We build compact handling robots and sell replacement joint motors to service technicians through our web shop.
We need a flat AC servo motor with a built-in encoder that fits our present joint plate.

1. Volume is 20,000 a year, at a works price of no more than 160 euros.
2. Output is 750 W: 2.39 N m continuous at 3,000 rpm, 7.16 N m peak, and 5,000 rpm top speed. Our drive supplies 200 V three-phase, 4.1 A continuous and 13.9 A peak.
3. Mounting: 120 mm square flange, pilot 110 h7 and 3.5 mm high, four M8 bolts on a 145 mm circle, tightened from the motor's side. Only the shaft may stand beyond the pilot.
4. Output shaft: 16 h6, tip 40 mm from the mounting face, with a 5 x 5 x 22 key.
5. Length behind the mounting face is at most 100 mm. The body stays within the 120 mm square, except on one cable side, where rigid fittings may reach 105 mm from the axis. Mass with leads is at most 5 kg.
6. The shaft carries 392 N sideways, 5 mm from its tip, together with 147 N along it either way. Bearings last 15,000 h so loaded at 3,000 rpm.
7. Position is absolute, 65,536 counts a turn, and turns are still counted with main power off. The drive offers 5 V and a 3.6 V battery line.
8. It works at 0 to 40 °C in splashed machines: IP67, except at the shaft opening, which our joint covers.
9. Short leads end in round IP67 plugs, six-pole for power and 17-pole for signals. The housing is earthed through the power lead.
10. Spares travel singly by parcel. Each must run on any of our drives without angle setting, and the encoder and lead connections must be reachable with the rotor in place.
11. The maker is a general motor works with foundry, machining, press, plastics, rubber, winding, coating and electronics capacity, in house or at regular suppliers.

## Design

**What 100 mm and 4.1 A ask for**

At 3,000 rpm, 2.39 N m is 751 W. The drive's current limit asks for 2.39 / 4.1 = 0.58 N m per ampere. The side load acts 35 mm in front of the mounting face, so the bearings see more than 392 N. Length is scarce and diameter is free up to the flange, so the motor is a wide, short ring.

| Choice | Alternative | Why it loses |
|---|---|---|
| Direct drive | 3:1 gear and a smaller motor | The motor would turn at 15,000 rpm at top speed |
| 58.6 mm stator bore, 26 mm stack | 40 mm bore | At equal gap loading the stack grows to 26 x (58.6/40)² = 56 mm, and the motor to about 116 mm |
| Bearings nested inside the end turns | Bearings beyond them | Adds 7.4 mm in front and 11.1 mm behind: 105 mm |
| Twelve separate teeth | One-piece ring | Slots open only 2 mm at the bore, and a winding needle's lane would cost copper |
| Die-cast housing | Milled from solid | The front bracket alone needs a 0.9 kg block, mostly turned to chips; the price rules it out |
| Disc on the motor's own shaft, read by a bought encoder chip | Complete encoder | Pays for a second housing and bearings |

The chosen layout is 86.5 mm long.

**Torque from a 26 mm stack**

Each tooth carries 124 turns of 0.63 mm wire, 0.70 mm with enamel. They need 124 x 0.7² = 61 mm² of a 66 mm² coil window, so the wire must be laid in order on an open tooth. Two coils in series and two such branches in parallel make a phase, which has 248 effective turns.

The rotor has eight poles in two rows, offset by 7.5° to smooth the torque. Magnets are 3 mm thick at the crown, with 0.8 mm to the stator. A 0.2 mm aramid band leaves 0.6 mm clear.

- Flux per pole, at an estimated 0.9 T: 0.9 x 2 x 0.029 x 0.026 / 4 = 0.34 mWb.
- Rated torque: 1.5 x 4 pole pairs x 248 x 0.866 x 0.966 x 0.34 mWb x 5.8 A peak = about 2.45 N m.
- At 13.9 A the same sum gives 8.3 N m. I estimate 7.7 N m after saturation.
- Copper loss: 3 x 4.1² x 0.64 ohm = 32 W cold, about 44 W hot.
- At 5,000 rpm the same flux gives 181 V between lines, of the drive's 200 V.

Epoxy fills the slots out to the frame, to carry this heat and hold the wires. The frame is shrunk on the ring with 0.1 mm of interference. Aluminium outgrows steel by about 10 µm per metre and kelvin, so the grip lasts to about 110 °C. A pin also stops the ring from turning.

**Side load on a 45 mm bearing span**

The load is 46.5 mm in front of the front bearing's centre.

- Rear bearing: 392 x 46.5 / 45 = 405 N.
- Front bearing: 392 + 405 = 797 N.
- The rear one, a 6203, also takes 147 N of thrust and 70 N of preload. Its equivalent load is about 0.61 kN; at a rating of 9.55 kN it lasts about 20,000 h. The front 6204 lasts longer.
- The 16 mm shaft bends most at its shoulder: 392 x 31.5 / 402 mm³ = 31 MPa, low for C45 even at a sharp root.

The rear bearing is fixed, because it sits next to the encoder. A retainer clamps its outer ring; a shoulder and a circlip hold the inner one. Without the retainer, a 147 N pull would overcome the 70 N wave washer and lift the ring off its seat. The front ring slides in a 47 G6 seat, which at 0 °C shrinks at worst to about the ring's own size.

Both brackets centre in the frame on 109.95 mm spigots, with 0.015 mm of mean play. The rear reaction tilts the front joint by 405 x 40.5 = 16 N m, which adds only about 130 N to one of the four M5 tie bolts.

**Sixteen bits behind the rear bearing**

A glass disc with 1,024 sine periods, interpolated 64 times, gives 65,536 counts. It runs 0.3 mm over the chip. A shim under the hub sets that gap. A small ring magnet is to work the turn sensors, which will live on the drive's battery line; a steel plate shields them from the motor. The count at electrical zero will be stored in the encoder, so a spare needs no setting. Turn sensors, counter, controller and line driver aren't in the model yet and must be added.

**Keeping water out and wires whole**

O-rings of 1.5 mm lie in 1.15 mm grooves at both brackets: 23% squeeze. The cover and outlet gaskets go from 1.5 to 1.2 mm between metal stops: 20%. The shaft passes the front bracket with 0.5 mm a side and no lip seal, as the joint covers it.

The power lead's four cores run unbroken through a rubber-lined slot and a grommet into the encoder space. Three end in a latched plug rated 16 A, and earth has its own screw. The signal lead passes a rubber bush; a tie takes its pull, and a seven-way plug ends it.

**Pieces at 20,000 a year**

| Pieces | Material | Process | What it asks of the shape |
|---|---|---|---|
| Two brackets, frame, encoder cover, two outlet plates | A380 | Die casting, fits machined | Drafted walls, cored corners, stock on seats |
| 624 laminations a motor | M400-50A, 0.5 mm | Stamping | Dimples that lock the stack in the die |
| Shaft cover, retainer, shield | DC01 | Stamping | Flat blanks; one shallow dish |
| Insulators; encoder base | PBT-GF30 V0; PPS-GF40 | Injection moulding | Draft, thin walls |
| Slot liners; cover gasket | PET; NBR | Die cutting | Flat outlines; the liner is folded |
| Shaft; rotor core; hub | C45; S355; 11SMnPb30 | Turning, shaft fits ground | Round steps on one axis |
| Outlet gasket, grommet, bush | NBR | Rubber moulding | Lips that strip from the mould |
| Terminal pins | Brass C260 | Cold heading | Plain pins |
| Connection and encoder boards | FR4 | Board making | Flat rings |

Bearings, magnets, wire, disc, chip, gland, plugs and screws are bought.

**Closing it without trapping a wire**

1. Wind the teeth, slide them into a ring, solder on the connection board, shrink on the frame and pot.
2. Press the core on the shaft, bond and band the magnets, magnetise and balance.
3. Draw the power cores through the open rear bracket; fit its bearing, retainer and rotor.
4. Guide the rotor into the stator between centres and tighten the tie bolts.
5. Fit the encoder, centre the disc on the turning shaft, align the board, connect the plugs and store the zero.
6. Close the encoder cover, then fit the shaft cover, the key and the round plugs.

For service, four screws free the cover and show both plugs and the earth screw.

**Check against the brief**

1. Price: not costed; the 160 euros must be checked before release. Castings, stampings, open-tooth winding and the bought encoder chip serve it.
2. Torque, speed and temperature rise: to be tested; 2.45 and 7.7 N m are estimates, and the rated margin is thin. It leaves out hot magnets, iron loss and drag; if the tested torque falls short, the stack must grow.
3. Mounting: met with a 120 mm flange, a 110 h7 pilot 3.5 mm high and four holes for M8 on 145 mm, reached from behind. The shaft cover's dome ends 0.3 mm below the pilot's top.
4. Shaft: met with 16 h6, tip at 40 mm, key 5 x 5 x 22.
5. Length met at 86.5 of 100 mm; body met at 119 mm, flange 120; gland met at 93.5 of 105 mm from the axis; mass met at about 3.7 of 5 kg (steel 1.8, aluminium 1.1, copper 0.4, rest 0.4).
6. Bearing life: fatigue met by calculation, about 20,000 h at the rear bearing against 15,000; grease life is still to be worked out.
7. Counts: met at 65,536. Accuracy, and battery counting once its parts are drawn: to be tested.
8. IP67 and 0 to 40 °C: to be tested.
9. Plugs: met with six and 17 poles, IP67. Earth continuity: to be tested on every motor.
10. Access to connections: met through the encoder cover. Running on any of the drives without angle setting, and shocks in the parcel with a glass disc inside: to be tested. The buyer must name the drives' data protocol.
11. Making: met by the processes in the table.

Weak spots still open:

- A pull above 70 N takes up the rear bearing's internal play and widens the encoder gap; this needs a test, and a bearing with less play if the chip's limit is passed.
- A new power lead has to be fished through the slot, or the rear bracket comes off; if a trial fails, the slot must grow.
- Hub shims under 0.3 mm can't be used, because the clocking pin would meet the end of its slot, which must be cut 0.3 mm longer.
- Above about 110 °C (95 °C with the widest bore) the frame's grip is gone, and pin and resin hold the stator; a frame that runs hotter needs more interference.
- Disc and board need skilled alignment, and are bonded afterwards.

design.py (build123d, millimetres) builds the pieces and their assembly, and ends with product, the parts list, where each made piece names the folder of its shop programs. Its other words: bodies: what moves as one, the first standing still; joins: how the copies of a body hold; joints: a tree, each at 0 in the pose drawn; cables: drawn only; order: each copy with the way it comes from, and how far; show: about six seconds of the product at work; in_place: wound, tied or threaded where it sits; carries: the load of its use; yearly: how many are made in a year; spec: the ratings, loads, sizes and flows of such a product; drives: what moves each axis; tools: tool points with their payload; tolerances: datums, sizes and fits that matter, by piece. Part 1 of 3:

FILE: design.py
"""Flat AC servo motor, 750 W, 200 V, with a 16-bit absolute encoder. It stands on its rear cover, shaft up, leads toward +x."""
import functools
import math

from build123d import *


# Mounting face: 120 servo flange, pilot 110 h7, four M8 bolts on 145
FLANGE, FLANGE_T, FLANGE_R = 120, 10, 5
PILOT_D, PILOT_H = 110, 3.5
MOUNT_PCD, MOUNT_D, MOUNT_MOUTH = 145, 10, 10.8
TIE_PCD, TIE_ANGLE, TIE_MOUTH = 127.4, 57.2, 6.8
RECESS_D, RECESS_EDGE = 77.4, 0.6
RECESS_DEPTH = 1.5  # under the mounting face

# Housing
BODY, CORNER_R, EDGE_R = 119, 10, 2
FRONT_L, FRAME_L, REAR_L, COVER_GAP, COVER_L = 16, 37, 8.8, 1.2, 23.5
BAND_L, BAND_STEP = 3, 0.2  # the band round the rear bracket, under its joint
DRAFT, FRAME_DRAFT = 1, 0.5  # outer walls of the die castings
CORE_DRAFT, STOCK, FACE_STOCK, WALL = 2, 0.5, 0.25, 2.7  # cores, machining stock and webs
SPIGOT_L, SPIGOT_PLAY, CAVITY_D, FRONT_CAVITY_D = 3.6, 0.015, 105, 106
REGISTER_GROWTH = 0.065  # the frame is drawn as bored; shrunk on the stator, both registers stand this much wider, and the spigots fit them so
ORING_BORE, ORING_CORD, GROOVE_W, GROOVE_DEPTH = 110, 1.5, 1.984, 1.15  # face seals at the spigots' roots, which leave each register 3 of land
LEAD_IN, SPIGOT_LEAD_IN = 0.5, 0.3
TIE_HOLE, TIE_HEAD_D, TIE_HEAD_L, TIE_L = 5.6, 9.2, 5.3, 55
DOWEL_AT, DOWEL_D, DOWEL_L, DOWEL_IN, DOWEL_HOLE, DOWEL_FIT = (-46.7, 37.9), 4, 8, 5, 4.3, 0.02
POCKET, TIE_POCKET = ((52.8, 34.2, 3.8), (54.8, 24.5, 2.1)), ((54.4, -26.6, 2.7), (55, -23.5, 2.1))  # x, y and radius of both ends
CORE_PIN_D, CORE_PIN_L, SIDE_PIN_AT, SIDE_PIN_D, SIDE_PIN_L = 3.6, 11, (56.6, 18), 3, 9  # cored holes in the thick places
EAR_PIN_AT, EAR_PIN_D, EAR_PIN_L = (56.2, 43.6), 3.2, 6  # cored holes in the back of the flange
RIB_T, CORE_R = 2.6, 0.8  # ribs, and the floor corners of cored holes
COVER_PILOT_D, COVER_PILOT_L, COVER_PLAY = 111, 3.2, 0.2
COVER_SCREW_AT, NOTCH_W, NOTCH_H, COVER_EDGE_R = (54.7, 26.7), 7.6, 5.3, 1.4
COVER_GASKET_T, COVER_STOP_D, COVER_CORE_L = 1.5, 6.2, 3.6  # gasket before it is squeezed, and the collars on which the cover seats
M3_CLEAR, M25_CLEAR, TAP_RUN_OUT = 3.4, 2.9, 1.2

# Dished shaft cover
DISH_D, DISH_FOOT_D, DISH_TOP_D, DISH_HOLE = 76, 52, 44.6, 23.6
DISH_T, DISH_H, DISH_R = 0.91, 3.8, 3.2
DISH_PCD, DISH_TAP_L = 66.4, 6.2

# Shaft: 16 h6 with a DIN 6885 key
SHAFT_D, SHAFT_OUT, COLLAR_D, CENTRE_D = 16, 40, 19.5, 2.8
KEY_W, KEY_L, KEYWAY_DEPTH, KEYWAY_L, KEY_ANGLE = 5, 22, 3, 26, 222
KEYWAY_W = KEY_W - 0.02  # P9
SHAFT_GAP_D = 20.5  # gap seal in the front bracket
# At 392 N across and 147 N along the shaft, with the preload, both bearings last over 20,000 h at 3,000 rpm
FRONT_BEARING, REAR_BEARING = (20, 47, 14, 28.6), (17, 40, 12, 24.4)  # 6204 and 6203: bore, outside, width, inner ring
JOURNAL_FIT, SEAT_FIT = 0.01, 0.01  # journals and seats over the bearings' sizes
FRONT_SEAT_LIMITS, REAR_SEAT_LIMITS = (0.009, 0.025), (0, 0.025)  # 47 G6, in which the ring still slides at 0 C, and 40 H7
FRONT_SEAT_TOP, FRONT_HUB_L, HUB_WALL = 2, 18, 4  # seat floor and hub end under the mounting face
WAVE_OD, WAVE_ID, WAVE_T, WAVE_H, SHIM_T = 46.6, 39.2, 0.5, 2.2, 0.3  # WAVE_H as fitted
WAVE_BITE = 0.15  # the washer is 3.8 high when free; it is drawn this far into both faces that it presses
REAR_LIP_T, REAR_LIP_D, RETAINER_NIP = 2.5, 33, 0.2
RETAINER_D, RETAINER_FLAT, RETAINER_T, RETAINER_PCD, RETAINER_ANGLE = 57, 22.3, 3.04, 48, 90  # three flats, so far from the axis
RETAINER_SINK_D, RETAINER_TAP_L, RETAINER_BOSS_D, RETAINER_CORE = 6.72, 7.6, 8.8, (4.6, 3.4)
NEST_PLAY, NEST_H, NEST_W, NEST_T, NEST_R = 0.1, 1.5, 20, 2.4, 9.525  # three lugs that centre and clock the retainer by its flats
CLIP_T, CLIP_GROOVE_D, CLIP_GROOVE_W, CLIP_EDGE = 1, 16.2, 1.1, 1.5  # DIN 471 17 x 1
CORE_BORE, CORE_FIT, CORE_STOP_D, REAR_STOP_D = 22, 0.04, 26, 21.5
CORE_SEAT_LIMITS = (0.035, 0.048)  # 22 s6 in the core's H7 bore: this fit carries the motor's torque
STUB_D, STUB_FIT, STUB_L, STUB_TAP_L, STUB_MOUTH = 12, 0.015, 7, 8, 4.8  # the encoder hub is a light press on it
CLOCK_D, CLOCK_L, CLOCK_PLAY = 2, 5, 0.05  # pins that clock the stator in its frame and the hub on the shaft
STUB_PIN_AT, STUB_PIN_IN, STUB_PIN_HOLE_L = 2.5, 2.6, 2.7  # under the keyway

# Stator: twelve single-tooth cores
TEETH, STATOR_D, STATOR_BORE, STATOR_SEAT = 12, 110, 58.6, 6.4
SHEETS, SHEET_T = 52, 0.5  # the stack may grow by 1, to a stacking factor of 0.963, before it meets the front spigot
STOP_D, STOP_T, SHRINK = 102, 2.4, 0.1  # the frame's shoulder under the stack, and its interference, which lasts to 110 C
STATOR_PIN_R, STATOR_PIN_ANGLE = 53, 180  # each tooth has a notch in its back, and one takes the frame's pin
TOOTH_W, SHOE_W, SHOE_TIP, TOOTH_FROM, TOOTH_TO = 9, 13.2, 1.1, 31, 47.5
TONGUE_AT, TONGUE_R, TONGUE_OUT, TONGUE_PLAY = 52, 1.3, 0.8, 0.02  # round dovetail, whose centre lies beyond the joint line
DIMPLE_AT, DIMPLE_D, DIMPLE_H = (51.2, 7), 2, 0.25  # half-shears that interlock the sheets
LINER_T, SADDLE_T, INNER_WALL_H, OUTER_WALL_H, OUTER_WALL_T = 1, 1.5, 5, 8.5, 1.3
FILM_T, SKIRT_L = 0.125, 4  # slot film along the whole stack; the insulators' skirts lap it, which leaves 3 of creepage however high the stack
SLOT_GAP, LINER_DRAFT, GATE_MARK = 0.45, 0.5, 0.12
PIN_AT, PIN_D, PIN_L, PIN_IN, PIN_HOLE, PIN_BOSS_D, PIN_BOSS_H = (48.2, 5), 1, 9.5, 5, 0.99, 3.2, 6.5
WIRE_D, TAIL_H, PIN_CHAMFER = 0.7, 7.2, 0.15  # 0.63 copper with its enamel
POTTING_GAP, POTTING_COVER, POTTING_LIP = 0.5, 1, 0.7  # to the brackets' walls, over all live metal, and out to the frame on top of the stack
RING_BOARD_D, RING_BOARD_BORE, BOARD_T, PIN_DRILL = 100.4, 63, 1.6, 1.2
PHASE_R, PHASE_ANGLE, PHASE_PITCH, PHASE_PIN_D, PHASE_DRILL = 39.3, -45, 5, 1.2, 1.4  # the winding's socket on the board
PHASE_SOCKET, PHASE_PLUG, PHASE_PLUG_IN = (7.5, 17, 10), (5.5, 15, 13), 6  # radial, across and along the axis
LATCH_W, LATCH_T, LATCH_BARB, LATCH_IN = 5, 1, 0.5, 2

# Rotor: eight poles in two rows
POLES, CORE_D, CORE_COLLAR_D, CORE_COLLAR_L = 8, 51, 53, 1.5
BALANCE_D, BALANCE_L = 46, 1.5  # a recess in each end, whose rim holds the balancing putty
MAGNET_T, MAGNET_EDGE, MAGNET_SPAN, MAGNET_OFFSET, BAND_T = 3, 1, 44.5, 7.5, 0.2  # a row closes to 0.2 between magnets

# Encoder
SHIELD_D, SHIELD_T, SHIELD_HOLE, SHIELD_CUT_R, SHIELD_CUT_ANGLE = 104, 1.52, 33.2, 34, 65  # cut away on the outlet side
BASE_D, BASE_BORE, BASE_H, BASE_WALL, BASE_POST_D, BASE_PILOT_L, BASE_PLAY = 64, 25, 10.5, 2, 7.4, 3.7, 0.08
ENCODER_PCD, ENCODER_ANGLE, ENCODER_BOSS_H = 55, 30, 5.8
PEG_D, PEG_H, PEG_R, PEG_ANGLES = 1.8, 2, 30, (0, 180)
BOARD_D, BOARD_HOLE, BOARD_SCREW_HOLE, BOARD_PEG_HOLE = 65, 14, 3.5, 2.3  # the head is aligned within this play, then clamped and bonded
DISC_D, DISC_BORE, DISC_T = 46, 16, 1
DISC_FLOAT, COUNT_FLOAT = 0.15, 0.1  # a side: room to centre the disc by its tracks, and for soft adhesive under glass and magnet
HUB_SLEEVE_D, HUB_SLEEVE_L, HUB_FLANGE_D, HUB_FLANGE_T, HUB_WEB, HUB_HOLE = 16, 6.5, 24, 2, 1.3, 4.5
HUB_SLOT_L = 4.7  # for the shaft's pin
HUB_SHIM = (8, 4, 0.5)
COUNT_D, COUNT_BORE, COUNT_T = 12, 8, 3  # turn-count magnet
TRACK_R, HEAD_ANGLE = 18.5, 210  # place of the optical head
LED_D, LED_H, LED_LEAD_D, LED_PITCH, LED_LEAD_R, LED_DRILL = 7, 4.6, 0.5, 2.54, 26, 0.8
ARRAY, GRATING = (8, 7, 1.3), (5, 4, 0.5)  # the whole grating lies in the beam
SOCKET, SOCKET_R, SOCKET_ANGLE, WAYS, WAY_PITCH = (4.1, 12, 4.25), 27, 90, 7, 1.25  # JST GH
PLUG, PLUG_IN = (5.7, 10, 3.2), 3

# Power outlet
OUTLET_X, OUTLET_W, OUTLET_R = 66, 38, 4
POWER_Z, OUTLET_TOP, OUTLET_BOTTOM, OUTLET_SCREW_Z, OUTLET_SCREW_PITCH = 28, 38.8, 17.5, 24.3, 32
PLATE_EAR_T, PLATE_T, PLATE_BOSS_T, PLATE_BOSS_D, PLATE_WAIST = 2.2, 3.8, 4.5, 20.6, 24.4
PLATE_BLOCK_W, PLATE_BLOCK_L, CHANNEL_W, OVERHANG_PLAY = 22.6, 3, 23.4, 0.35  # the plate's back reaches into a channel of the terminal boss
OUTLET_GAP, OUTLET_GASKET, OUTLET_TAP_L = 1.2, (22.4, 20.4, 1.5), 4.5
SLOT_W, SLOT_H, SLOT_LINING, SLOT_LINING_L = 12, 4.6, 1, 9  # way for the lead's four cores
GLAND_AF, GLAND_H, GLAND_DOME_D, GLAND_RING_T, GLAND_HEX_H, GLAND_NUT_FROM, GLAND_NUT_TO = 19, 23, 18.2, 1, 5.5, 6.5, 14.7
GLAND_THREAD, GLAND_THREAD_L, GLAND_BORE, GLAND_SEAL_FROM = 16, 7, 10.8, 12  # M16 x 1.5
POWER_D, SLEEVE_D, SLEEVE_L = 7.2, 8.2, 36
CORE_WINDOW, CORE_WINDOW_X, SOCKET_WINDOW, SOCKET_WINDOW_R = (8, 13), 47, (11.5, 19), 40.4  # in the web, for the cores and for the winding's socket
WINDOW_R, WINDOW_DRAFT, GROMMET_T, GROMMET_SQUEEZE = 2, 4, 1, 0.1  # the cores' window widens toward the stator, and its grommet springs out into it
CORE_WIRE_D, CORE_BEND, CORE_DROP_X = 1.7, 5.2, 49
EARTH_R, EARTH_ANGLE, EARTH_BOSS_H, LUG_ANGLE, LUG_T, LUG_L, LUG_D = 45, 45, 5.2, -60, 0.75, 15, 4.3  # on the machined back of the web
LOCK_WASHER = (6.2, 3.6, 0.8)  # DIN 127 B for M3, pressed flat

# Encoder outlet
SIGNAL_Z, SIGNAL_D, SIGNAL_SCREW_PITCH = 11.5, 6, 20
SIGNAL_W, SIGNAL_H, SIGNAL_R, SIGNAL_T, SIGNAL_SEAT_X = 26.4, 11.8, 2, 2.2, 58.2
BUSH_D, BUSH_OUT, COLLAR_OUT_D, COLLAR_H = 8.4, 4, 10.6, 1
BUSH_FLANGE_W, BUSH_FLANGE_T, BUSH_GAP, BUSH_IN, SIGNAL_FOOT_D, SIGNAL_TAP_L = 13.4, 1, 0.8, 3, 6, 5.8
STRAP_W, STRAP_T, STRAP_HEAD, STRAP_X = 2.5, 1, (4.7, 3.6, 5), 52.6  # cable tie behind the bush

# Round plugs: middle of the cable end, and the way in which each points
PLUG_D, PLUG_L, PLUG_CLAMP_L = 20.6, 42, 12
POWER_PLUG = ((47.6, 78.6, 43.1), (-0.25, 0.05, -0.97))
SIGNAL_PLUG = ((75, 61, 43), (0.11, -0.26, -0.96))

# Heights above the rear face, and sizes that follow
Z_REAR = COVER_L + COVER_GAP + REAR_L
Z_FACE = Z_REAR + FRAME_L + FRONT_L
Z_WEB = Z_REAR - REAR_L - COVER_PILOT_L
STACK = SHEETS * SHEET_T
Z_STACK = Z_REAR + STATOR_SEAT
Z_RING_BOARD = Z_STACK - OUTER_WALL_H - BOARD_T
Z_REAR_BEARING = Z_WEB + REAR_LIP_T
Z_RETAINER = Z_REAR_BEARING + REAR_BEARING[2]
Z_SHIM = Z_FACE - FRONT_SEAT_TOP - SHIM_T
Z_FRONT_BEARING = Z_SHIM - WAVE_H - FRONT_BEARING[2]
Z_SHAFT = Z_REAR_BEARING - CLIP_GROOVE_W - CLIP_EDGE - STUB_L
SHAFT_L = Z_FACE + SHAFT_OUT - Z_SHAFT
Z_BASE = Z_WEB - SHIELD_T
Z_BOARD = Z_BASE - BASE_H
Z_HUB = Z_SHAFT - HUB_SHIM[2]
Z_DISC = Z_HUB - HUB_WEB
HUB_NOSE = HUB_WEB + DISC_T + COUNT_T + 0.2
Z_PIN = Z_STACK - PIN_BOSS_H + PIN_IN - PIN_L
Z_PHASE_PLUG = Z_RING_BOARD - PHASE_SOCKET[2] + PHASE_PLUG_IN - PHASE_PLUG[2]
GASKET_X = OUTLET_X - PLATE_BLOCK_L - OUTLET_GAP
GLAND_X = OUTLET_X + PLATE_BOSS_T
SLEEVE_FROM = GLAND_X + GLAND_SEAL_FROM
SLEEVE_TO = SLEEVE_FROM + SLEEVE_L
FRAME_BORE = STATOR_D - SHRINK
SPIGOT_D = FRAME_BORE + REGISTER_GROWTH - SPIGOT_PLAY
CENTRE_DEPTH = CENTRE_D / 2 / math.tan(math.radians(30))
HALF_PITCH = 180 / TEETH
COIL_FROM, COIL_TO = TOOTH_FROM + LINER_T, TOOTH_TO - LINER_T
BOTTOM, TOP = (Align.CENTER, Align.CENTER, Align.MIN), (Align.CENTER, Align.CENTER, Align.MAX)


def polar(radius, angle):
    return radius * math.cos(math.radians(angle)), radius * math.sin(math.radians(angle))


def circle_of(pcd, count, first=0):
    return [polar(pcd / 2, first + 360 * k / count) for k in range(count)]


def four_of(point):
    return circle_of(2 * math.hypot(*point), 4, math.degrees(math.atan2(point[1], point[0])))


def eight_of(point):
    return four_of(point) + four_of((point[0], -point[1]))


def lean(depth, angle=CORE_DRAFT):
    return depth * math.tan(math.radians(angle))


MOUNT_HOLES = circle_of(MOUNT_PCD, 4, 45)
TIE_HOLES = circle_of(TIE_PCD, 4, TIE_ANGLE)
DISH_HOLES = circle_of(DISH_PCD, 3)
COVER_HOLES = four_of(COVER_SCREW_AT)
RETAINER_HOLES = circle_of(RETAINER_PCD, 3, RETAINER_ANGLE)
ENCODER_HOLES = circle_of(ENCODER_PCD, 3, ENCODER_ANGLE)
PEGS = [polar(PEG_R, a) for a in PEG_ANGLES]
CORE_PINS = eight_of(DOWEL_AT)
FLANGE_PINS = CORE_PINS + circle_of(BODY, 4, 45)
EARTH_AT = polar(EARTH_R, EARTH_ANGLE)
OUTLET_HOLES = [(side * OUTLET_SCREW_PITCH / 2, OUTLET_SCREW_Z - POWER_Z) for side in (-1, 1)]
SIGNAL_HOLES = [(side * SIGNAL_SCREW_PITCH / 2, 0) for side in (-1, 1)]
PINS = [(PIN_AT[0], side * PIN_AT[1]) for side in (-1, 1)]
PHASE_PINS = [(0, k * PHASE_PITCH) for k in (-1, 0, 1)]  # U, V and W
PHASE_HOLES = [tuple(Vector(PHASE_R, y).rotate(Axis.Z, PHASE_ANGLE))[:2] for _, y in PHASE_PINS]
DIMPLES = [(DIMPLE_AT[0], side * DIMPLE_AT[1]) for side in (-1, 1)]
STATOR_PIN_AT = polar(STATOR_PIN_R, STATOR_PIN_ANGLE)


def profile(*corners):
    """A face through corners (u, v), or (u, v, radius) where one is rounded."""
    with BuildSketch() as sketch:
        area = sum(a[0] * b[1] - a[1] * b[0] for a, b in zip(corners, corners[1:] + corners[:1]))
        Polygon(*[c[:2] for c in (corners if area > 0 else corners[::-1])], align=None)
        for u, v, *radius in corners:
            if radius:
                fillet(sketch.vertices().sort_by_distance((u, v, 0))[0], radius[0])
    return sketch.sketch


def half_section(*corners):
    """The same as (radius, z), to be revolved about z."""
    return Plane.XZ * profile(*corners)


def level(z):
    return Plane.XY.offset(z)


def side_plane(x, z=0):
    """Looks at the outlet side: u along y, v along z."""
    return Plane((x, 0, z), x_dir=(0, 1, 0), z_dir=(1, 0, 0))


def body_outline(across):
    """A square with a recess for the key round each mounting bolt."""
    recess = 4 * CORNER_R
    centre = MOUNT_HOLES[0][0] - CORNER_R + recess / 2
    with BuildSketch() as sketch:
        Rectangle(across, across)
        with GridLocations(2 * centre, 2 * centre, 2, 2):
            RectangleRounded(recess, recess, CORNER_R, mode=Mode.SUBTRACT)
        fillet([v for v in sketch.vertices() if max(abs(v.X), abs(v.Y)) > across / 2 - 0.01], EDGE_R)
    return sketch.sketch


def corner_pockets(ends):
    """Four drop-shaped pockets that core out the thick corners."""
    (x0, y0, r0), (x1, y1, r1) = ends
    way = math.degrees(math.atan2(y1 - y0, x1 - x0))
    spread = math.degrees(math.acos((r0 - r1) / math.hypot(x1 - x0, y1 - y0)))
    big, small = (lambda a: Vector(x0, y0) + polar(r0, way + a)), (lambda a: Vector(x1, y1) + polar(r1, way + a))
    with BuildSketch() as drop:
        with BuildLine():
            ThreePointArc(big(spread), big(180), big(-spread))
            Line(big(-spread), small(-spread))
            ThreePointArc(small(-spread), small(0), small(spread))
            Line(small(spread), big(spread))
        make_face()
    return [Rot(0, 0, 90 * k) * drop.face() for k in range(4)]


def taper_pin(d, depth, draft=CORE_DRAFT):
    """A cored hole that is d across at z = 0 and narrows upward; downward for a negative depth."""
    with BuildPart() as pin:
        revolve(half_section((0, 0), (d / 2, 0), (d / 2 - lean(abs(depth), draft), depth), (0, depth)), Axis.Z)
    return pin.part


def blind_pin(d, depth):
    """The same with a rounded floor."""
    with BuildPart() as pin:
        revolve(half_section((0, 0), (d / 2, 0), (d / 2 - lean(abs(depth)), depth, CORE_R), (0, depth)), Axis.Z)
    return pin.part


def pocket_core(face, z, depth):
    with BuildPart() as core:
        extrude(level(z) * face, depth, taper=CORE_DRAFT)
        fillet(core.faces().filter_by(Plane.XY).sort_by(SortBy.AREA)[0].edges(), CORE_R)
    return core.part


def bored(d, depth, mouth=0.0, point=0.0):
    """A machined hole down from z = 0: its mouth chamfered to that diameter; a tap drill of diameter point runs on below it."""
    edge = [(mouth / 2, 0), (d / 2, (d - mouth) / 2)] if mouth else [(d / 2, 0)]
    run_out = [(point / 2, -depth), (point / 2, -depth - TAP_RUN_OUT), (0, -depth - TAP_RUN_OUT - point / 2 / math.tan(math.radians(70)))] if point else [(0, -depth)]
    with BuildPart() as hole:
        revolve(half_section((0, 0), *edge, (d / 2, -depth), *run_out), Axis.Z)
    return hole.part


def ring(outside, bore, length):
    with BuildPart() as part:
        with BuildSketch():
            Circle(outside / 2)
            Circle(bore / 2, mode=Mode.SUBTRACT)
        extrude(amount=length)
    return part.part


def seal_groove():
    return ring(ORING_BORE + 2 * GROOVE_W, ORING_BORE, GROOVE_DEPTH)


def upward(points, z):
    return [Location((x, y, z), (180, 0, 0)) for x, y in points]


def downward(points, z):
    return [Location((x, y, z)) for x, y in points]


# ---------------------------------------------------------------- housing

SPIGOT_END = -FRONT_L - SPIGOT_L


@functools.cache
def front_bracket_casting():
    """z = 0 is the mounting face. The die parts on the stock above it."""
    seat_r, hub_r, cavity_r = FRONT_BEARING[1] / 2 - STOCK, FRONT_BEARING[1] / 2 + HUB_WALL, FRONT_CAVITY_D / 2
    floor, roof, low = -RECESS_DEPTH, -RECESS_DEPTH - WALL - 0.5, SPIGOT_END - STOCK
    boss_top, boss_l = floor + DISH_H - 0.4, DISH_TAP_L + 4
    with BuildPart() as casting:
        with BuildSketch(level(FACE_STOCK)):
            RectangleRounded(FLANGE, FLANGE, FLANGE_R)
        extrude(amount=-FLANGE_T - FACE_STOCK, taper=DRAFT)
        extrude(level(FACE_STOCK) * body_outline(FLANGE), -FRONT_L - STOCK - FACE_STOCK, taper=DRAFT)
        pilot_r, spigot_r = PILOT_D / 2 + STOCK, SPIGOT_D / 2 + STOCK
        revolve(half_section((0, PILOT_H), (pilot_r - 0.2, PILOT_H), (pilot_r, FACE_STOCK), (spigot_r, -FRONT_L - STOCK), (spigot_r - 0.2, low), (0, low)), Axis.Z)
        # recess for the shaft cover, round the bearing boss
        revolve(half_section((0, PILOT_H), (RECESS_D / 2 + RECESS_EDGE, PILOT_H), (RECESS_D / 2, PILOT_H - RECESS_EDGE), (RECESS_D / 2 - 0.2, floor, 0.4),
                             (DISH_FOOT_D / 2 - 0.9, floor, 1.5), (DISH_TOP_D / 2 - 0.6, boss_top, 2), (0, boss_top)), Axis.Z, mode=Mode.SUBTRACT)
        # room for the end turns, and the cored bearing seat
        revolve(half_section((0, low), (cavity_r, low), (cavity_r - lean(-low, 1.5), -STOCK, 1.5), (RECESS_D / 2 + 3, -STOCK, 1), (RECESS_D / 2 + 2, roof, 1.5),
                             (hub_r + lean(FRONT_HUB_L), roof, 1.5), (hub_r, -FRONT_HUB_L, 1), (seat_r + 0.2, -FRONT_HUB_L), (seat_r - 0.3, -FRONT_SEAT_TOP - STOCK, 0.8),
                             (SHAFT_GAP_D / 2 - STOCK, -FRONT_SEAT_TOP - STOCK), (SHAFT_GAP_D / 2 - STOCK - 0.2, FACE_STOCK), (SHAFT_GAP_D / 2 - STOCK - 0.1, boss_top), (0, boss_top)), Axis.Z, mode=Mode.SUBTRACT)
        with BuildSketch(level(floor - 0.5)):  # ribs
            with PolarLocations((hub_r + RECESS_D / 2) / 2, 6):
                Rectangle(RECESS_D / 2 - hub_r + 4, RIB_T + 0.6)
        extrude(amount=-7, taper=CORE_DRAFT)
        with BuildSketch(level(-STOCK + 0.3)):
            with PolarLocations((RECESS_D / 2 + cavity_r) / 2 + 0.75, 6):
                Rectangle(cavity_r - RECESS_D / 2 + 0.5, RIB_T + 0.7)
        extrude(amount=-7.5, taper=CORE_DRAFT)
        with Locations(*downward(DISH_HOLES, floor - 0.5)):  # bosses for the cover's screws
            add(taper_pin(7.4, 0.5 - boss_l))
        with Locations(*downward(MOUNT_HOLES, -FLANGE_T)):
            add(taper_pin(MOUNT_D - STOCK, FLANGE_T + FACE_STOCK), mode=Mode.SUBTRACT)
        with Locations(*downward(TIE_HOLES, -FRONT_L - STOCK)):
            add(taper_pin(4.1, FRONT_L + STOCK + FACE_STOCK, DRAFT), mode=Mode.SUBTRACT)
        for pocket in corner_pockets(POCKET) + corner_pockets(TIE_POCKET):
            add(pocket_core(pocket, -FRONT_L - STOCK, FRONT_L - WALL), mode=Mode.SUBTRACT)
        with Locations(*downward(FLANGE_PINS, -FRONT_L - STOCK)):
            add(blind_pin(CORE_PIN_D, CORE_PIN_L), mode=Mode.SUBTRACT)
        with Locations(*downward(eight_of(SIDE_PIN_AT), -FRONT_L - STOCK)):
            add(blind_pin(SIDE_PIN_D, SIDE_PIN_L), mode=Mode.SUBTRACT)
        with Locations(*downward(eight_of(EAR_PIN_AT), -FLANGE_T)):
            add(blind_pin(EAR_PIN_D, EAR_PIN_L), mode=Mode.SUBTRACT)
    return casting.part


FRONT_FACE_CUT = [(PILOT_D / 2 - LEAD_IN, PILOT_H), (PILOT_D / 2, PILOT_H - LEAD_IN), (PILOT_D / 2, 0)]
FRONT_SPIGOT_CUT = [(SPIGOT_D / 2 - SPIGOT_LEAD_IN, SPIGOT_END), (SPIGOT_D / 2, SPIGOT_END + SPIGOT_LEAD_IN), (SPIGOT_D / 2, -FRONT_L)]
FRONT_SEAT_R = (FRONT_BEARING[1] + 2 * SEAT_FIT) / 2
FRONT_SEAT_CUT = [(FRONT_SEAT_R + LEAD_IN, -FRONT_HUB_L), (FRONT_SEAT_R, -FRONT_HUB_L + LEAD_IN), (FRONT_SEAT_R, -FRONT_SEAT_TOP), (SHAFT_GAP_D / 2, -FRONT_SEAT_TOP), (SHAFT_GAP_D / 2, PILOT_H)]
SWING = FLANGE / 2 * math.sqrt(2)
DOWEL_DEPTH = DOWEL_L - DOWEL_IN + 1


def make_front_bracket():
    with BuildPart() as bracket:
        add(front_bracket_casting())
        revolve(half_section(*FRONT_FACE_CUT, (SWING, 0), (SWING, PILOT_H)), Axis.Z, mode=Mode.SUBTRACT)
        revolve(half_section(*FRONT_SPIGOT_CUT, (SWING, -FRONT_L), (SWING, SPIGOT_END - 1), (CAVITY_D / 2 - 1, SPIGOT_END - 1), (CAVITY_D / 2 - 1, SPIGOT_END)), Axis.Z, mode=Mode.SUBTRACT)
        revolve(half_section(*FRONT_SEAT_CUT, (0, PILOT_H), (0, -FRONT_HUB_L)), Axis.Z, mode=Mode.SUBTRACT)
        with Locations((0, 0, -FRONT_L)):
            add(seal_groove(), mode=Mode.SUBTRACT)
        with Locations(*MOUNT_HOLES):
            add(bored(MOUNT_D, FLANGE_T, MOUNT_MOUTH), mode=Mode.SUBTRACT)
        with Locations(*TIE_HOLES):  # M5
            add(bored(5, FRONT_L, TIE_MOUTH), mode=Mode.SUBTRACT)
        with Locations(*downward(DISH_HOLES, -RECESS_DEPTH)):  # M3
            add(bored(3, DISH_TAP_L, point=2.5), mode=Mode.SUBTRACT)
        with Locations(*upward([DOWEL_AT], -FRONT_L)):
            add(bored(DOWEL_HOLE, DOWEL_DEPTH), mode=Mode.SUBTRACT)
    return bracket.part


@functools.cache
def stator_frame_casting():
    """z = 0 is its rear joint face. The die parts on the stock of the front one."""
    top, middle, bore_r, stop_r = FRAME_L + STOCK, FRAME_L / 2, FRAME_BORE / 2 - 0.25, STOP_D / 2 - 0.3
    over, under = STATOR_SEAT + STOCK, STATOR_SEAT - STOP_T - STOCK
    with BuildPart() as casting:
        extrude(level(top) * body_outline(BODY), -top - STOCK, taper=FRAME_DRAFT)
        revolve(half_section((0, top), (bore_r, top), (bore_r - 0.6, over, 0.8), (stop_r, over), (stop_r - 0.2, under), (bore_r - 0.3, under, 0.8), (bore_r, -STOCK), (0, -STOCK)), Axis.Z, mode=Mode.SUBTRACT)
        for end, way in ((top, -1), (-STOCK, 1)):  # tie bolt holes and pockets, cored from both ends
            with Locations(*downward(TIE_HOLES, end)):
                add(taper_pin(TIE_HOLE + 2 * lean(middle + STOCK), way * (middle + STOCK)), mode=Mode.SUBTRACT)
            for pocket in corner_pockets(POCKET) + corner_pockets(TIE_POCKET):
                add(pocket_core(pocket, end, way * (middle - 2)), mode=Mode.SUBTRACT)
            with Locations(*downward(CORE_PINS, end)):
                add(blind_pin(CORE_PIN_D, way * CORE_PIN_L), mode=Mode.SUBTRACT)
    return casting.part


FRAME_R = FRAME_BORE / 2
FRAME_MOUTH = [(FRAME_R + SPIGOT_LEAD_IN, 0), (FRAME_R, SPIGOT_LEAD_IN)]
FRAME_FRONT_CUT = [*[(r, FRAME_L - z) for r, z in FRAME_MOUTH], (FRAME_R, STATOR_SEAT), (STOP_D / 2, STATOR_SEAT), (STOP_D / 2, STATOR_SEAT - STOP_T)]
FRAME_REAR_CUT = [*FRAME_MOUTH, (FRAME_R, STATOR_SEAT - STOP_T)]


def make_stator_frame():
    with BuildPart() as frame:
        add(stator_frame_casting())
        revolve(half_section((0, FRAME_L + 1), (SWING, FRAME_L + 1), (SWING, FRAME_L), *FRAME_FRONT_CUT, *FRAME_REAR_CUT[::-1], (SWING, 0), (SWING, -1), (0, -1)), Axis.Z, mode=Mode.SUBTRACT)
        with Locations(*downward([DOWEL_AT], FRAME_L), *upward([DOWEL_AT], 0)):  # reamed for the dowels
            add(bored(DOWEL_D - DOWEL_FIT, DOWEL_IN + 1), mode=Mode.SUBTRACT)
        with Locations(*downward([STATOR_PIN_AT], STATOR_SEAT)):  # reamed for the stator's pin
            add(bored(CLOCK_D - DOWEL_FIT, STOP_T), mode=Mode.SUBTRACT)
    return frame.part


WEB = Z_WEB - Z_REAR
REAR_HUB_END = Z_RETAINER - RETAINER_NIP - Z_REAR
BOSS_BOTTOM, BOSS_TOP, BOSS_BACK = OUTLET_BOTTOM + 0.3 - Z_REAR, OUTLET_TOP - 0.3 - Z_REAR, BODY / 2 + OVERHANG_PLAY


def core_slot(plane, inset=0):
    """The way for the four cores, where it leaves the terminal boss."""
    with BuildSketch() as slot:
        RectangleRounded(SLOT_W - 2 * inset, SLOT_H - 2 * inset, SLOT_H / 2 - 0.2 - inset)
    return plane * slot.sketch


def boss_outline(back):
    """The terminal boss as cast: two pads for the screws, and between them the channel for the gasket."""
    pad, floor, half, channel = OUTLET_X + STOCK, GASKET_X + STOCK, OUTLET_W / 2, CHANNEL_W / 2 - STOCK
    return level(STOCK) * profile((back, -half), (pad, -half), (pad, -channel), (floor, -channel), (floor, channel), (pad, channel), (pad, half), (back, half))


def web_windows(grow=0):
    """The cores' way down into the cover, and the window for the winding's socket."""
    with BuildSketch() as windows:
        for (length, width), radius, angle in ((CORE_WINDOW, CORE_WINDOW_X, 0), (SOCKET_WINDOW, SOCKET_WINDOW_R, PHASE_ANGLE)):
            with PolarLocations(radius, 1, angle):
                RectangleRounded(length + 2 * grow, width + 2 * grow, WINDOW_R + grow)
    return windows.sketch


def three_flats(distance, corner):
    """The triangle of the retainer's flats, its corners toward the screws."""
    return profile(*[(*point, corner) for point in circle_of(4 * distance, 3, RETAINER_ANGLE)])


@functools.cache
def rear_bracket_casting():
    """z = 0 is its joint face. The die parts on the stock above it; a slide cores the slot."""
    seat_r, hub_r, cavity_r = REAR_BEARING[1] / 2 - STOCK, REAR_BEARING[1] / 2 + HUB_WALL - STOCK, CAVITY_D / 2
    floor, high, hub_top, lip, back = WEB + WALL, SPIGOT_L + STOCK, REAR_HUB_END + STOCK, WEB + REAR_LIP_T + STOCK, WEB - FACE_STOCK
    spigot_r, pilot_r = SPIGOT_D / 2 + STOCK, COVER_PILOT_D / 2
    with BuildPart() as casting:
        extrude(level(STOCK) * body_outline(BODY), -BAND_L - STOCK, taper=DRAFT)
        extrude(level(STOCK) * body_outline(BODY - 2 * BAND_STEP), -REAR_L - STOCK, taper=DRAFT)
        revolve(half_section((0, high), (spigot_r - 0.2, high), (spigot_r, STOCK), (pilot_r, -REAR_L), (pilot_r - 0.15, back, 1), (0, back)), Axis.Z)
        # terminal boss, which overhangs the cover and the frame, so that its gasket runs all round the gland's thread
        extrude(boss_outline(BOSS_BACK - 3), BOSS_BOTTOM - STOCK, taper=DRAFT)
        extrude(Plane.XZ * profile((pilot_r + 0.5, -REAR_L), (BOSS_BACK, -REAR_L), (BOSS_BACK + 0.2, BOSS_BOTTOM - 0.5), (pilot_r + 0.5, BOSS_BOTTOM - 0.5)), OUTLET_W, both=True, mode=Mode.SUBTRACT)
        extrude(boss_outline(BOSS_BACK), BOSS_TOP - STOCK, taper=DRAFT)
        with Locations(*downward(COVER_HOLES, -REAR_L)):
            add(taper_pin(COVER_STOP_D, -COVER_GAP))
        # room for the connection board, and the cored bearing seat
        revolve(half_section((0, high), (cavity_r, high), (cavity_r - lean(high - floor), floor, 1.5), (hub_r + lean(hub_top - floor), floor, 1.5), (hub_r, hub_top),
                             (seat_r + 0.2, hub_top), (seat_r - 0.2, lip, 0.8), (REAR_LIP_D / 2 - STOCK, lip), (REAR_LIP_D / 2 - STOCK - 0.2, back), (0, back)), Axis.Z, mode=Mode.SUBTRACT)
        with BuildSketch(level(floor - 0.5)):  # ribs, clear of the cores
            with PolarLocations((hub_r + cavity_r) / 2, 4, RETAINER_ANGLE, 240):
                Rectangle(cavity_r - hub_r + 2, RIB_T)
        extrude(amount=2.6, taper=CORE_DRAFT)
        with Locations(*downward(RETAINER_HOLES, floor - 0.5)):  # bosses
            add(taper_pin(RETAINER_BOSS_D, hub_top - floor + 0.5))
        with BuildSketch(level(floor - 0.5)):  # lugs round the retainer
            with PolarLocations(RETAINER_FLAT + NEST_PLAY + (NEST_T - STOCK) / 2, 3, RETAINER_ANGLE + 60):
                Rectangle(NEST_T + STOCK + 1, NEST_W + 1)
        extrude(amount=REAR_HUB_END + NEST_H - floor + 0.5, taper=CORE_DRAFT)
        with Locations(*downward(ENCODER_HOLES, floor - 0.5)):
            add(taper_pin(7, ENCODER_BOSS_H - WALL + 0.5))
        with Locations(*downward([EARTH_AT], floor - 0.5)):
            add(taper_pin(7, EARTH_BOSS_H - WALL + 0.5))
        with Locations(*downward(RETAINER_HOLES, back)):
            add(blind_pin(*RETAINER_CORE), mode=Mode.SUBTRACT)
        for window in web_windows().faces():
            extrude(level(back) * window, floor + 1.5 - back, taper=-WINDOW_DRAFT, mode=Mode.SUBTRACT)
        with Locations(*downward(TIE_HOLES, -REAR_L)):  # room for the heads of the tie bolts
            add(taper_pin(TIE_HEAD_D, TIE_HEAD_L), mode=Mode.SUBTRACT)
        with Locations(*downward(TIE_HOLES, TIE_HEAD_L - REAR_L)):
            add(taper_pin(TIE_HOLE + 0.2, REAR_L - TIE_HEAD_L + STOCK), mode=Mode.SUBTRACT)
        with Locations(*downward(COVER_HOLES, STOCK)):  # cored above the cover screws' threads
            add(blind_pin(CORE_PIN_D, -COVER_CORE_L), mode=Mode.SUBTRACT)
        with Locations(*downward(four_of(POCKET[0][:2]), STOCK)):
            add(blind_pin(2 * POCKET[0][2], WALL - REAR_L - STOCK), mode=Mode.SUBTRACT)
        extrude(core_slot(side_plane(GASKET_X + STOCK, POWER_Z - Z_REAR)), cavity_r - 2 - GASKET_X, taper=DRAFT, mode=Mode.SUBTRACT)
    return casting.part


REAR_SPIGOT_CUT = [(SPIGOT_D / 2 - SPIGOT_LEAD_IN, SPIGOT_L), (SPIGOT_D / 2, SPIGOT_L - SPIGOT_LEAD_IN), (SPIGOT_D / 2, 0)]
REAR_SEAT_R = (REAR_BEARING[1] + SEAT_FIT) / 2
REAR_SEAT_CUT = [(REAR_SEAT_R + LEAD_IN, REAR_HUB_END), (REAR_SEAT_R, REAR_HUB_END - LEAD_IN), (REAR_SEAT_R, WEB + REAR_LIP_T), (REAR_LIP_D / 2, WEB + REAR_LIP_T), (REAR_LIP_D / 2, WEB)]


def make_rear_bracket():
    with BuildPart() as bracket:
        add(rear_bracket_casting())
        with BuildPart(mode=Mode.SUBTRACT):  # spigot and joint face, up to the terminal boss
            revolve(half_section(*REAR_SPIGOT_CUT, (SWING, 0), (SWING, SPIGOT_L + 1), (CAVITY_D / 2 - 1, SPIGOT_L + 1), (CAVITY_D / 2 - 1, SPIGOT_L)), Axis.Z)
            with Locations((BOSS_BACK, 0)):
                Box(OUTLET_W, OUTLET_W + 1, OUTLET_W, align=(Align.MIN, Align.CENTER, Align.CENTER), mode=Mode.SUBTRACT)
        with Locations((0, 0, WEB)):  # the web's back carries the encoder and the earth terminal
            Cylinder(COVER_PILOT_D / 2, 1, align=TOP, mode=Mode.SUBTRACT)
        with Locations((0, 0, -GROOVE_DEPTH)):
            add(seal_groove(), mode=Mode.SUBTRACT)
        extrude(level(REAR_HUB_END) * three_flats(RETAINER_FLAT + NEST_PLAY, NEST_R), NEST_H + 1, mode=Mode.SUBTRACT)
        revolve(half_section(*REAR_SEAT_CUT, (0, WEB), (0, REAR_HUB_END)), Axis.Z, mode=Mode.SUBTRACT)
        for x, width in ((OUTLET_X, 2 * OUTLET_W), (GASKET_X, CHANNEL_W)):  # faces for the outlet plate and its gasket
            with BuildSketch(side_plane(x)):
                Rectangle(width, OUTLET_W)
            extrude(amount=OUTLET_X + 1 - x, mode=Mode.SUBTRACT)
        with Locations(*downward(RETAINER_HOLES, REAR_HUB_END)):  # M3
            add(bored(3, RETAINER_TAP_L, point=2.5), mode=Mode.SUBTRACT)
        with Locations(*downward(COVER_HOLES + ENCODER_HOLES + [EARTH_AT], 0)):  # M3 through
            add(bored(3, -WEB), mode=Mode.SUBTRACT)
        with Locations(DOWEL_AT):
            add(bored(DOWEL_HOLE, DOWEL_DEPTH), mode=Mode.SUBTRACT)
        with Locations(side_plane(OUTLET_X, POWER_Z - Z_REAR)):  # M2.5
            with Locations(*OUTLET_HOLES):
                add(bored(2.5, OUTLET_TAP_L), mode=Mode.SUBTRACT)
                add(bored(2.05, OUTLET_TAP_L + 0.7), mode=Mode.SUBTRACT)
    return bracket.part


@functools.cache
def encoder_cover_casting():
    """z = 0 is the rear face. The die parts on the stock above the rim."""
    inner_r, top = COVER_PILOT_D / 2 + COVER_PLAY, COVER_L + STOCK
    with BuildPart() as casting:
        extrude(level(top) * body_outline(BODY), -top, taper=DRAFT)
        fillet(casting.faces().sort_by(Axis.Z)[0].edges(), COVER_EDGE_R)
        with BuildSketch(level(NOTCH_H)):  # notches for the screw heads
            with PolarLocations(0, 4):
                with Locations((COVER_SCREW_AT[0] + NOTCH_W / 2, COVER_SCREW_AT[1])):
                    SlotCenterToCenter(NOTCH_W, NOTCH_W - 0.3)
        extrude(amount=-NOTCH_H, taper=-CORE_DRAFT, mode=Mode.SUBTRACT)
        with BuildPart(mode=Mode.SUBTRACT):  # room for the encoder
            revolve(half_section((0, top), (inner_r, top), (inner_r - lean(top - WALL, 1.5), WALL, 2), (0, WALL)), Axis.Z)
            with Locations(*downward(COVER_HOLES, 0)):
                add(taper_pin(NOTCH_W + 2 * 1.8, NOTCH_H + WALL), mode=Mode.SUBTRACT)
            with BuildSketch():  # bosses for the outlet's screws
                with Locations(*[(SIGNAL_SEAT_X - 3, y) for y, _ in SIGNAL_HOLES]):
                    SlotOverall(15, 7)
            extrude(amount=SIGNAL_Z + 3.5, taper=CORE_DRAFT, mode=Mode.SUBTRACT)
        with Locations(*downward(TIE_HOLES + four_of(POCKET[0][:2]), top)):
            add(blind_pin(6.6, WALL + 1 - top), mode=Mode.SUBTRACT)
        for pocket in corner_pockets(TIE_POCKET):
            add(pocket_core(pocket, top, 2 * WALL + 1 - top), mode=Mode.SUBTRACT)
        with Locations(*downward(COVER_HOLES, top)):
            add(taper_pin(M3_CLEAR + 2 * lean(top - NOTCH_H) - 0.2, NOTCH_H - top), mode=Mode.SUBTRACT)
    return casting.part


SIGNAL_SEAT = (SIGNAL_W + 0.4, SIGNAL_H + 0.4, SIGNAL_R + 0.2)


def make_encoder_cover():
    with BuildPart() as cover:
        add(encoder_cover_casting())
        with Locations((0, 0, COVER_L)):  # the rim is faced for the gasket
            Cylinder(SWING, 2 * STOCK, align=BOTTOM, mode=Mode.SUBTRACT)
        with BuildSketch(side_plane(SIGNAL_SEAT_X, SIGNAL_Z)):  # seat of the outlet plate
            RectangleRounded(*SIGNAL_SEAT)
        extrude(amount=2, mode=Mode.SUBTRACT)
        with Locations(side_plane(SIGNAL_SEAT_X, SIGNAL_Z)):
            add(bored(BUSH_D, 5), mode=Mode.SUBTRACT)
            with Locations(*SIGNAL_HOLES):  # M3
                add(bored(3, SIGNAL_TAP_L, point=2.5), mode=Mode.SUBTRACT)
    return cover.part


def cover_gasket_outline():
    with BuildSketch() as gasket:
        add(body_outline(BODY - 0.6))
        Circle(COVER_PILOT_D / 2 + 0.1, mode=Mode.SUBTRACT)
        with Locations(*COVER_HOLES):
            Circle(COVER_STOP_D / 2 + 0.1, mode=Mode.SUBTRACT)
    return gasket.sketch


def make_cover_gasket():
    with BuildPart() as gasket:
        extrude(cover_gasket_outline(), COVER_GASKET_T)
    return gasket.part


def dish_line(up):
    """The underside (up = 0) or top (up = DISH_T) of the shaft cover, from its middle outward, as corners with radii."""
    shift = up * math.tan(math.atan2(DISH_H, (DISH_FOOT_D - DISH_TOP_D) / 2) / 2) - DISH_T * 0.4
    return [(DISH_TOP_D / 2 + shift, DISH_H + up, DISH_R + up), (DISH_FOOT_D / 2 + shift, up, DISH_R + DISH_T - up)]


def make_shaft_cover():
    with BuildPart() as cover:
        revolve(half_section((DISH_HOLE / 2, DISH_H), *dish_line(0), (DISH_D / 2, 0), (DISH_D / 2, DISH_T), *dish_line(DISH_T)[::-1], (DISH_HOLE / 2, DISH_H + DISH_T)), Axis.Z)
        with Locations(*DISH_HOLES):
            Hole(M3_CLEAR / 2)
    return cover.part


# ---------------------------------------------------------------- outlets: z = 0 is the back of each, the cable runs along z

PLATE_LOW, PLATE_HIGH = OUTLET_BOTTOM - POWER_Z, OUTLET_TOP - POWER_Z


@functools.cache
def power_outlet_casting():
    half, waist, block = OUTLET_W / 2, PLATE_WAIST / 2, PLATE_BLOCK_W / 2
    shoulder = OUTLET_HOLES[0][1] + 3.3
    with BuildPart() as plate:
        extrude(profile((-half, PLATE_LOW, OUTLET_R), (half, PLATE_LOW, OUTLET_R), (half, PLATE_HIGH, 1.5), (-half, PLATE_HIGH, 1.5)), PLATE_T, taper=CORE_DRAFT)
        for s in (-1, 1):  # the ears lie lower
            ear = profile((s * waist, PLATE_LOW - 1), (s * (half + 1), PLATE_LOW - 1), (s * (half + 1), shoulder), (s * waist, shoulder, 3.4))
            extrude(level(PLATE_T) * ear, PLATE_EAR_T - PLATE_T, taper=CORE_DRAFT, mode=Mode.SUBTRACT)
        add(taper_pin(PLATE_BOSS_D, PLATE_BOSS_T))
        # the block that takes the gland's whole thread and squeezes the gasket
        extrude(profile(*[(u, v, 2) for u, v in ((-block, PLATE_LOW), (block, PLATE_LOW), (block, PLATE_HIGH), (-block, PLATE_HIGH))]), -PLATE_BLOCK_L, taper=CORE_DRAFT)
        with Locations((0, 0, -PLATE_BLOCK_L)):
            add(taper_pin(GLAND_THREAD - 1.9, PLATE_BLOCK_L + PLATE_BOSS_T), mode=Mode.SUBTRACT)
        with Locations(*OUTLET_HOLES):
            add(taper_pin(M25_CLEAR + 0.2, PLATE_EAR_T), mode=Mode.SUBTRACT)
    return plate.part


def make_power_outlet_plate():
    with BuildPart() as plate:
        add(power_outlet_casting())
        Hole(GLAND_THREAD / 2)  # M16 x 1.5
    return plate.part


def make_outlet_gasket():
    """Gasket and grommet in one: its spout lines the slot for the cores."""
    width, height, thickness = OUTLET_GASKET
    with BuildPart() as gasket:
        with BuildSketch():
            RectangleRounded(width, height, GLAND_THREAD / 2)
        extrude(amount=thickness)
        extrude(core_slot(Plane.XY, 0.05), -SLOT_LINING_L, taper=DRAFT)
        extrude(core_slot(level(thickness), SLOT_LINING), -thickness - SLOT_LINING_L, taper=LINER_DRAFT, mode=Mode.SUBTRACT)
    return gasket.part


def core_window(grow):
    with BuildSketch() as window:
        RectangleRounded(CORE_WINDOW[0] + 2 * grow, CORE_WINDOW[1] + 2 * grow, WINDOW_R + grow)
    return window.sketch


def make_web_grommet():
    """Lines the cores' window; z = 0 is the back of the web, on which its flange lies."""
    with BuildPart() as grommet:
        extrude(core_window(GROMMET_T), -GROMMET_T)
        extrude(core_window(GROMMET_SQUEEZE), WALL, taper=-WINDOW_DRAFT)
        extrude(level(-GROMMET_T) * core_window(-GROMMET_T), GROMMET_T + WALL, taper=-WINDOW_DRAFT, mode=Mode.SUBTRACT)
    return grommet.part

def make_encoder_outlet_plate():
    with BuildPart() as plate:
        with BuildSketch():
            RectangleRounded(SIGNAL_W, SIGNAL_H, SIGNAL_R)
        extrude(amount=SIGNAL_T, taper=CORE_DRAFT)
        add(taper_pin(COLLAR_OUT_D, SIGNAL_T + COLLAR_H))
        # the cone that draws the bush tight on the lead
        revolve(half_section((0, 0), (BUSH_D / 2 + 0.3, 0), (BUSH_D / 2 - 0.3, SIGNAL_T + COLLAR_H), (0, SIGNAL_T + COLLAR_H)), Axis.Z, mode=Mode.SUBTRACT)
        with Locations(*SIGNAL_HOLES):  # feet that seat on the cover and set the bush's squeeze
            add(taper_pin(SIGNAL_FOOT_D, -BUSH_GAP))
        with Locations(*downward(SIGNAL_HOLES, -BUSH_GAP)):
            add(taper_pin(M3_CLEAR + 0.2, BUSH_GAP + SIGNAL_T), mode=Mode.SUBTRACT)
    return plate.part


def make_cable_bush():
    """Gasket and cable seal in one."""
    tip = BUSH_FLANGE_T + BUSH_OUT
    with BuildPart() as bush:
        with BuildSketch():
            RectangleRounded(BUSH_FLANGE_W, SIGNAL_H, 2 * SIGNAL_R)
        extrude(amount=BUSH_FLANGE_T)
        revolve(half_section((0, -BUSH_IN), (BUSH_D / 2 - 0.2, -BUSH_IN), (BUSH_D / 2 + 0.1, 0), (BUSH_D / 2 + 0.65, 0), (BUSH_D / 2 + 0.65, BUSH_FLANGE_T), (BUSH_D / 2 - 0.3, tip, 0.4), (0, tip)), Axis.Z)
        Hole(SIGNAL_D / 2)
    return bush.part


# ---------------------------------------------------------------- stator: each piece lies on the tooth that points along +x


def slot_edge(x):
    """Half the width that a tooth's winding may take at x."""
    return lean(x, HALF_PITCH) - SLOT_GAP


def tooth_outline():
    bore_r, outer_r, half = STATOR_BORE / 2, STATOR_D / 2, TOOTH_W / 2
    shoe = math.sqrt(bore_r**2 - (SHOE_W / 2) ** 2)
    yoke = lean(TOOTH_TO, HALF_PITCH)
    with BuildSketch() as tooth:
        with BuildLine():
            for s in (-1, 1):
                Polyline((shoe, s * SHOE_W / 2), (shoe + SHOE_TIP, s * SHOE_W / 2), (TOOTH_FROM, s * half), (TOOTH_TO, s * half), (TOOTH_TO, s * yoke), polar(outer_r, s * HALF_PITCH))
            ThreePointArc((shoe, -SHOE_W / 2), (bore_r, 0), (shoe, SHOE_W / 2))
            ThreePointArc(polar(outer_r, -HALF_PITCH), (outer_r, 0), polar(outer_r, HALF_PITCH))
        make_face()
        with PolarLocations(TONGUE_AT, 1, HALF_PITCH):
            with Locations((0, TONGUE_OUT)):
                Circle(TONGUE_R)
        with PolarLocations(TONGUE_AT, 1, -HALF_PITCH):
            with Locations((0, TONGUE_OUT)):
                Circle(TONGUE_R + TONGUE_PLAY, mode=Mode.SUBTRACT)
        with Locations((STATOR_PIN_R + CLOCK_D, 0)):
            SlotCenterToCenter(2 * CLOCK_D, CLOCK_D + CLOCK_PLAY, mode=Mode.SUBTRACT)
    return tooth.sketch


def make_lamination():
    with BuildPart() as lamination:
        extrude(tooth_outline(), SHEET_T)
        for z, mode in ((SHEET_T, Mode.ADD), (0, Mode.SUBTRACT)):
            with Locations(*downward(DIMPLES, z)):
                Cylinder(DIMPLE_D / 2, DIMPLE_H, align=BOTTOM, mode=mode)
    return lamination.part


def liner_band(side, near, far, *corner):
    """The lining of one side of a tooth, between two distances from the steel; its corners toward the steel may be rounded."""
    half, inner, outer = TOOTH_W / 2, slot_edge(TOOTH_FROM), slot_edge(COIL_TO)
    course = lambda t, *r: [(TOOTH_FROM + t, side * inner), (TOOTH_FROM + t, side * (half + t), *r), (TOOTH_TO - t, side * (half + t), *r), (TOOTH_TO - t, side * outer)]
    return profile(*course(near, *corner), *course(far)[::-1])


FILM_WINGS = slot_edge(TOOTH_FROM), lean(TOOTH_TO - FILM_T, HALF_PITCH) - 0.05  # where they end, behind the shoe and at the yoke's joint


@functools.cache
def make_slot_liner():
    """Lies on the tooth's +y side; z = 0 is the middle of the stack."""
    half, (inner, outer) = TOOTH_W / 2, FILM_WINGS
    course = lambda t, r: [(TOOTH_FROM + t, inner), (TOOTH_FROM + t, half + t, r), (TOOTH_TO - t, half + t, r), (TOOTH_TO - t, outer)]
    with BuildPart() as liner:
        extrude(profile(*course(0, 2 * FILM_T), *course(FILM_T, FILM_T)[::-1]), STACK / 2, both=True)
    return liner.part


@functools.cache
def make_insulator():
    """z = 0 lies on the end of the stack; a skirt reaches into each slot and holds the film against the steel."""
    half, inner, outer = TOOTH_W / 2, slot_edge(TOOTH_FROM), slot_edge(COIL_TO)
    wall = (COIL_TO + OUTER_WALL_T / 2, 0)
    with BuildPart() as insulator:
        for side in (-1, 1):
            extrude(liner_band(side, FILM_T, LINER_T, 0.3), -SKIRT_L, taper=LINER_DRAFT)
        saddle = profile((-half - LINER_T, 0), (half + LINER_T, 0), (half + LINER_T - 0.02, SADDLE_T, 1.2), (0.02 - half - LINER_T, SADDLE_T, 1.2))
        extrude(side_plane(TOOTH_FROM + 0.5) * saddle, TOOTH_TO - TOOTH_FROM - 1)
        with BuildSketch():
            with Locations((TOOTH_FROM + LINER_T / 2, 0)):
                Rectangle(LINER_T, 2 * inner)
        extrude(amount=INNER_WALL_H, taper=LINER_DRAFT)
        with BuildSketch():
            with Locations(wall):
                Rectangle(OUTER_WALL_T, 2 * outer)
        extrude(amount=OUTER_WALL_H, taper=LINER_DRAFT)
        with BuildSketch():
            with Locations(*PINS):
                Circle(PIN_BOSS_D / 2)
        extrude(amount=PIN_BOSS_H, taper=LINER_DRAFT)
        with BuildSketch(level(PIN_BOSS_H)):  # notches for the coil's ends
            with Locations(*PINS):
                Rectangle(2 * PIN_BOSS_D, PIN_BOSS_D + 0.2)
        extrude(amount=OUTER_WALL_H - PIN_BOSS_H, taper=-CORE_DRAFT, mode=Mode.SUBTRACT)
        with Locations(*downward(PINS, PIN_BOSS_H)):
            Cylinder(PIN_HOLE / 2, PIN_IN, align=TOP, mode=Mode.SUBTRACT)
    return insulator.part


def make_terminal_pin():
    with BuildPart() as pin:
        Cylinder(PIN_D / 2, PIN_L, align=BOTTOM)
        chamfer(pin.edges().filter_by(GeomType.CIRCLE), PIN_CHAMFER)
    return pin.part


def winding_envelope():
    """The outside of a coil; z = 0 is the middle of the stack."""
    with BuildPart() as envelope:
        for x in (COIL_FROM, COIL_TO):
            build = slot_edge(x) - TOOTH_W / 2 - LINER_T
            with BuildSketch(side_plane(x)):
                RectangleRounded(2 * slot_edge(x), STACK + 2 * (SADDLE_T + build), build + 1.2)
        loft()
    return envelope.part


@functools.cache
def make_coil():
    # 124 turns with both ends wrapped round the pins; the turns are drawn as their envelope
    tail = -STACK / 2 - TAIL_H
    with BuildPart() as coil:
        add(winding_envelope())
        with BuildSketch(side_plane(TOOTH_FROM)):
            RectangleRounded(TOOTH_W + 2 * LINER_T, STACK + 2 * SADDLE_T, 1.2)
        extrude(amount=TOOTH_TO - TOOTH_FROM, mode=Mode.SUBTRACT)
        with BuildSketch(level(tail - WIRE_D / 2)):
            with Locations(*PINS):
                Circle(PIN_D / 2 + WIRE_D)
                Rectangle(PIN_AT[0] - COIL_TO + 1, WIRE_D, align=(Align.MAX, Align.CENTER))
                Circle(PIN_D / 2, mode=Mode.SUBTRACT)
        extrude(amount=WIRE_D)
    return coil.part
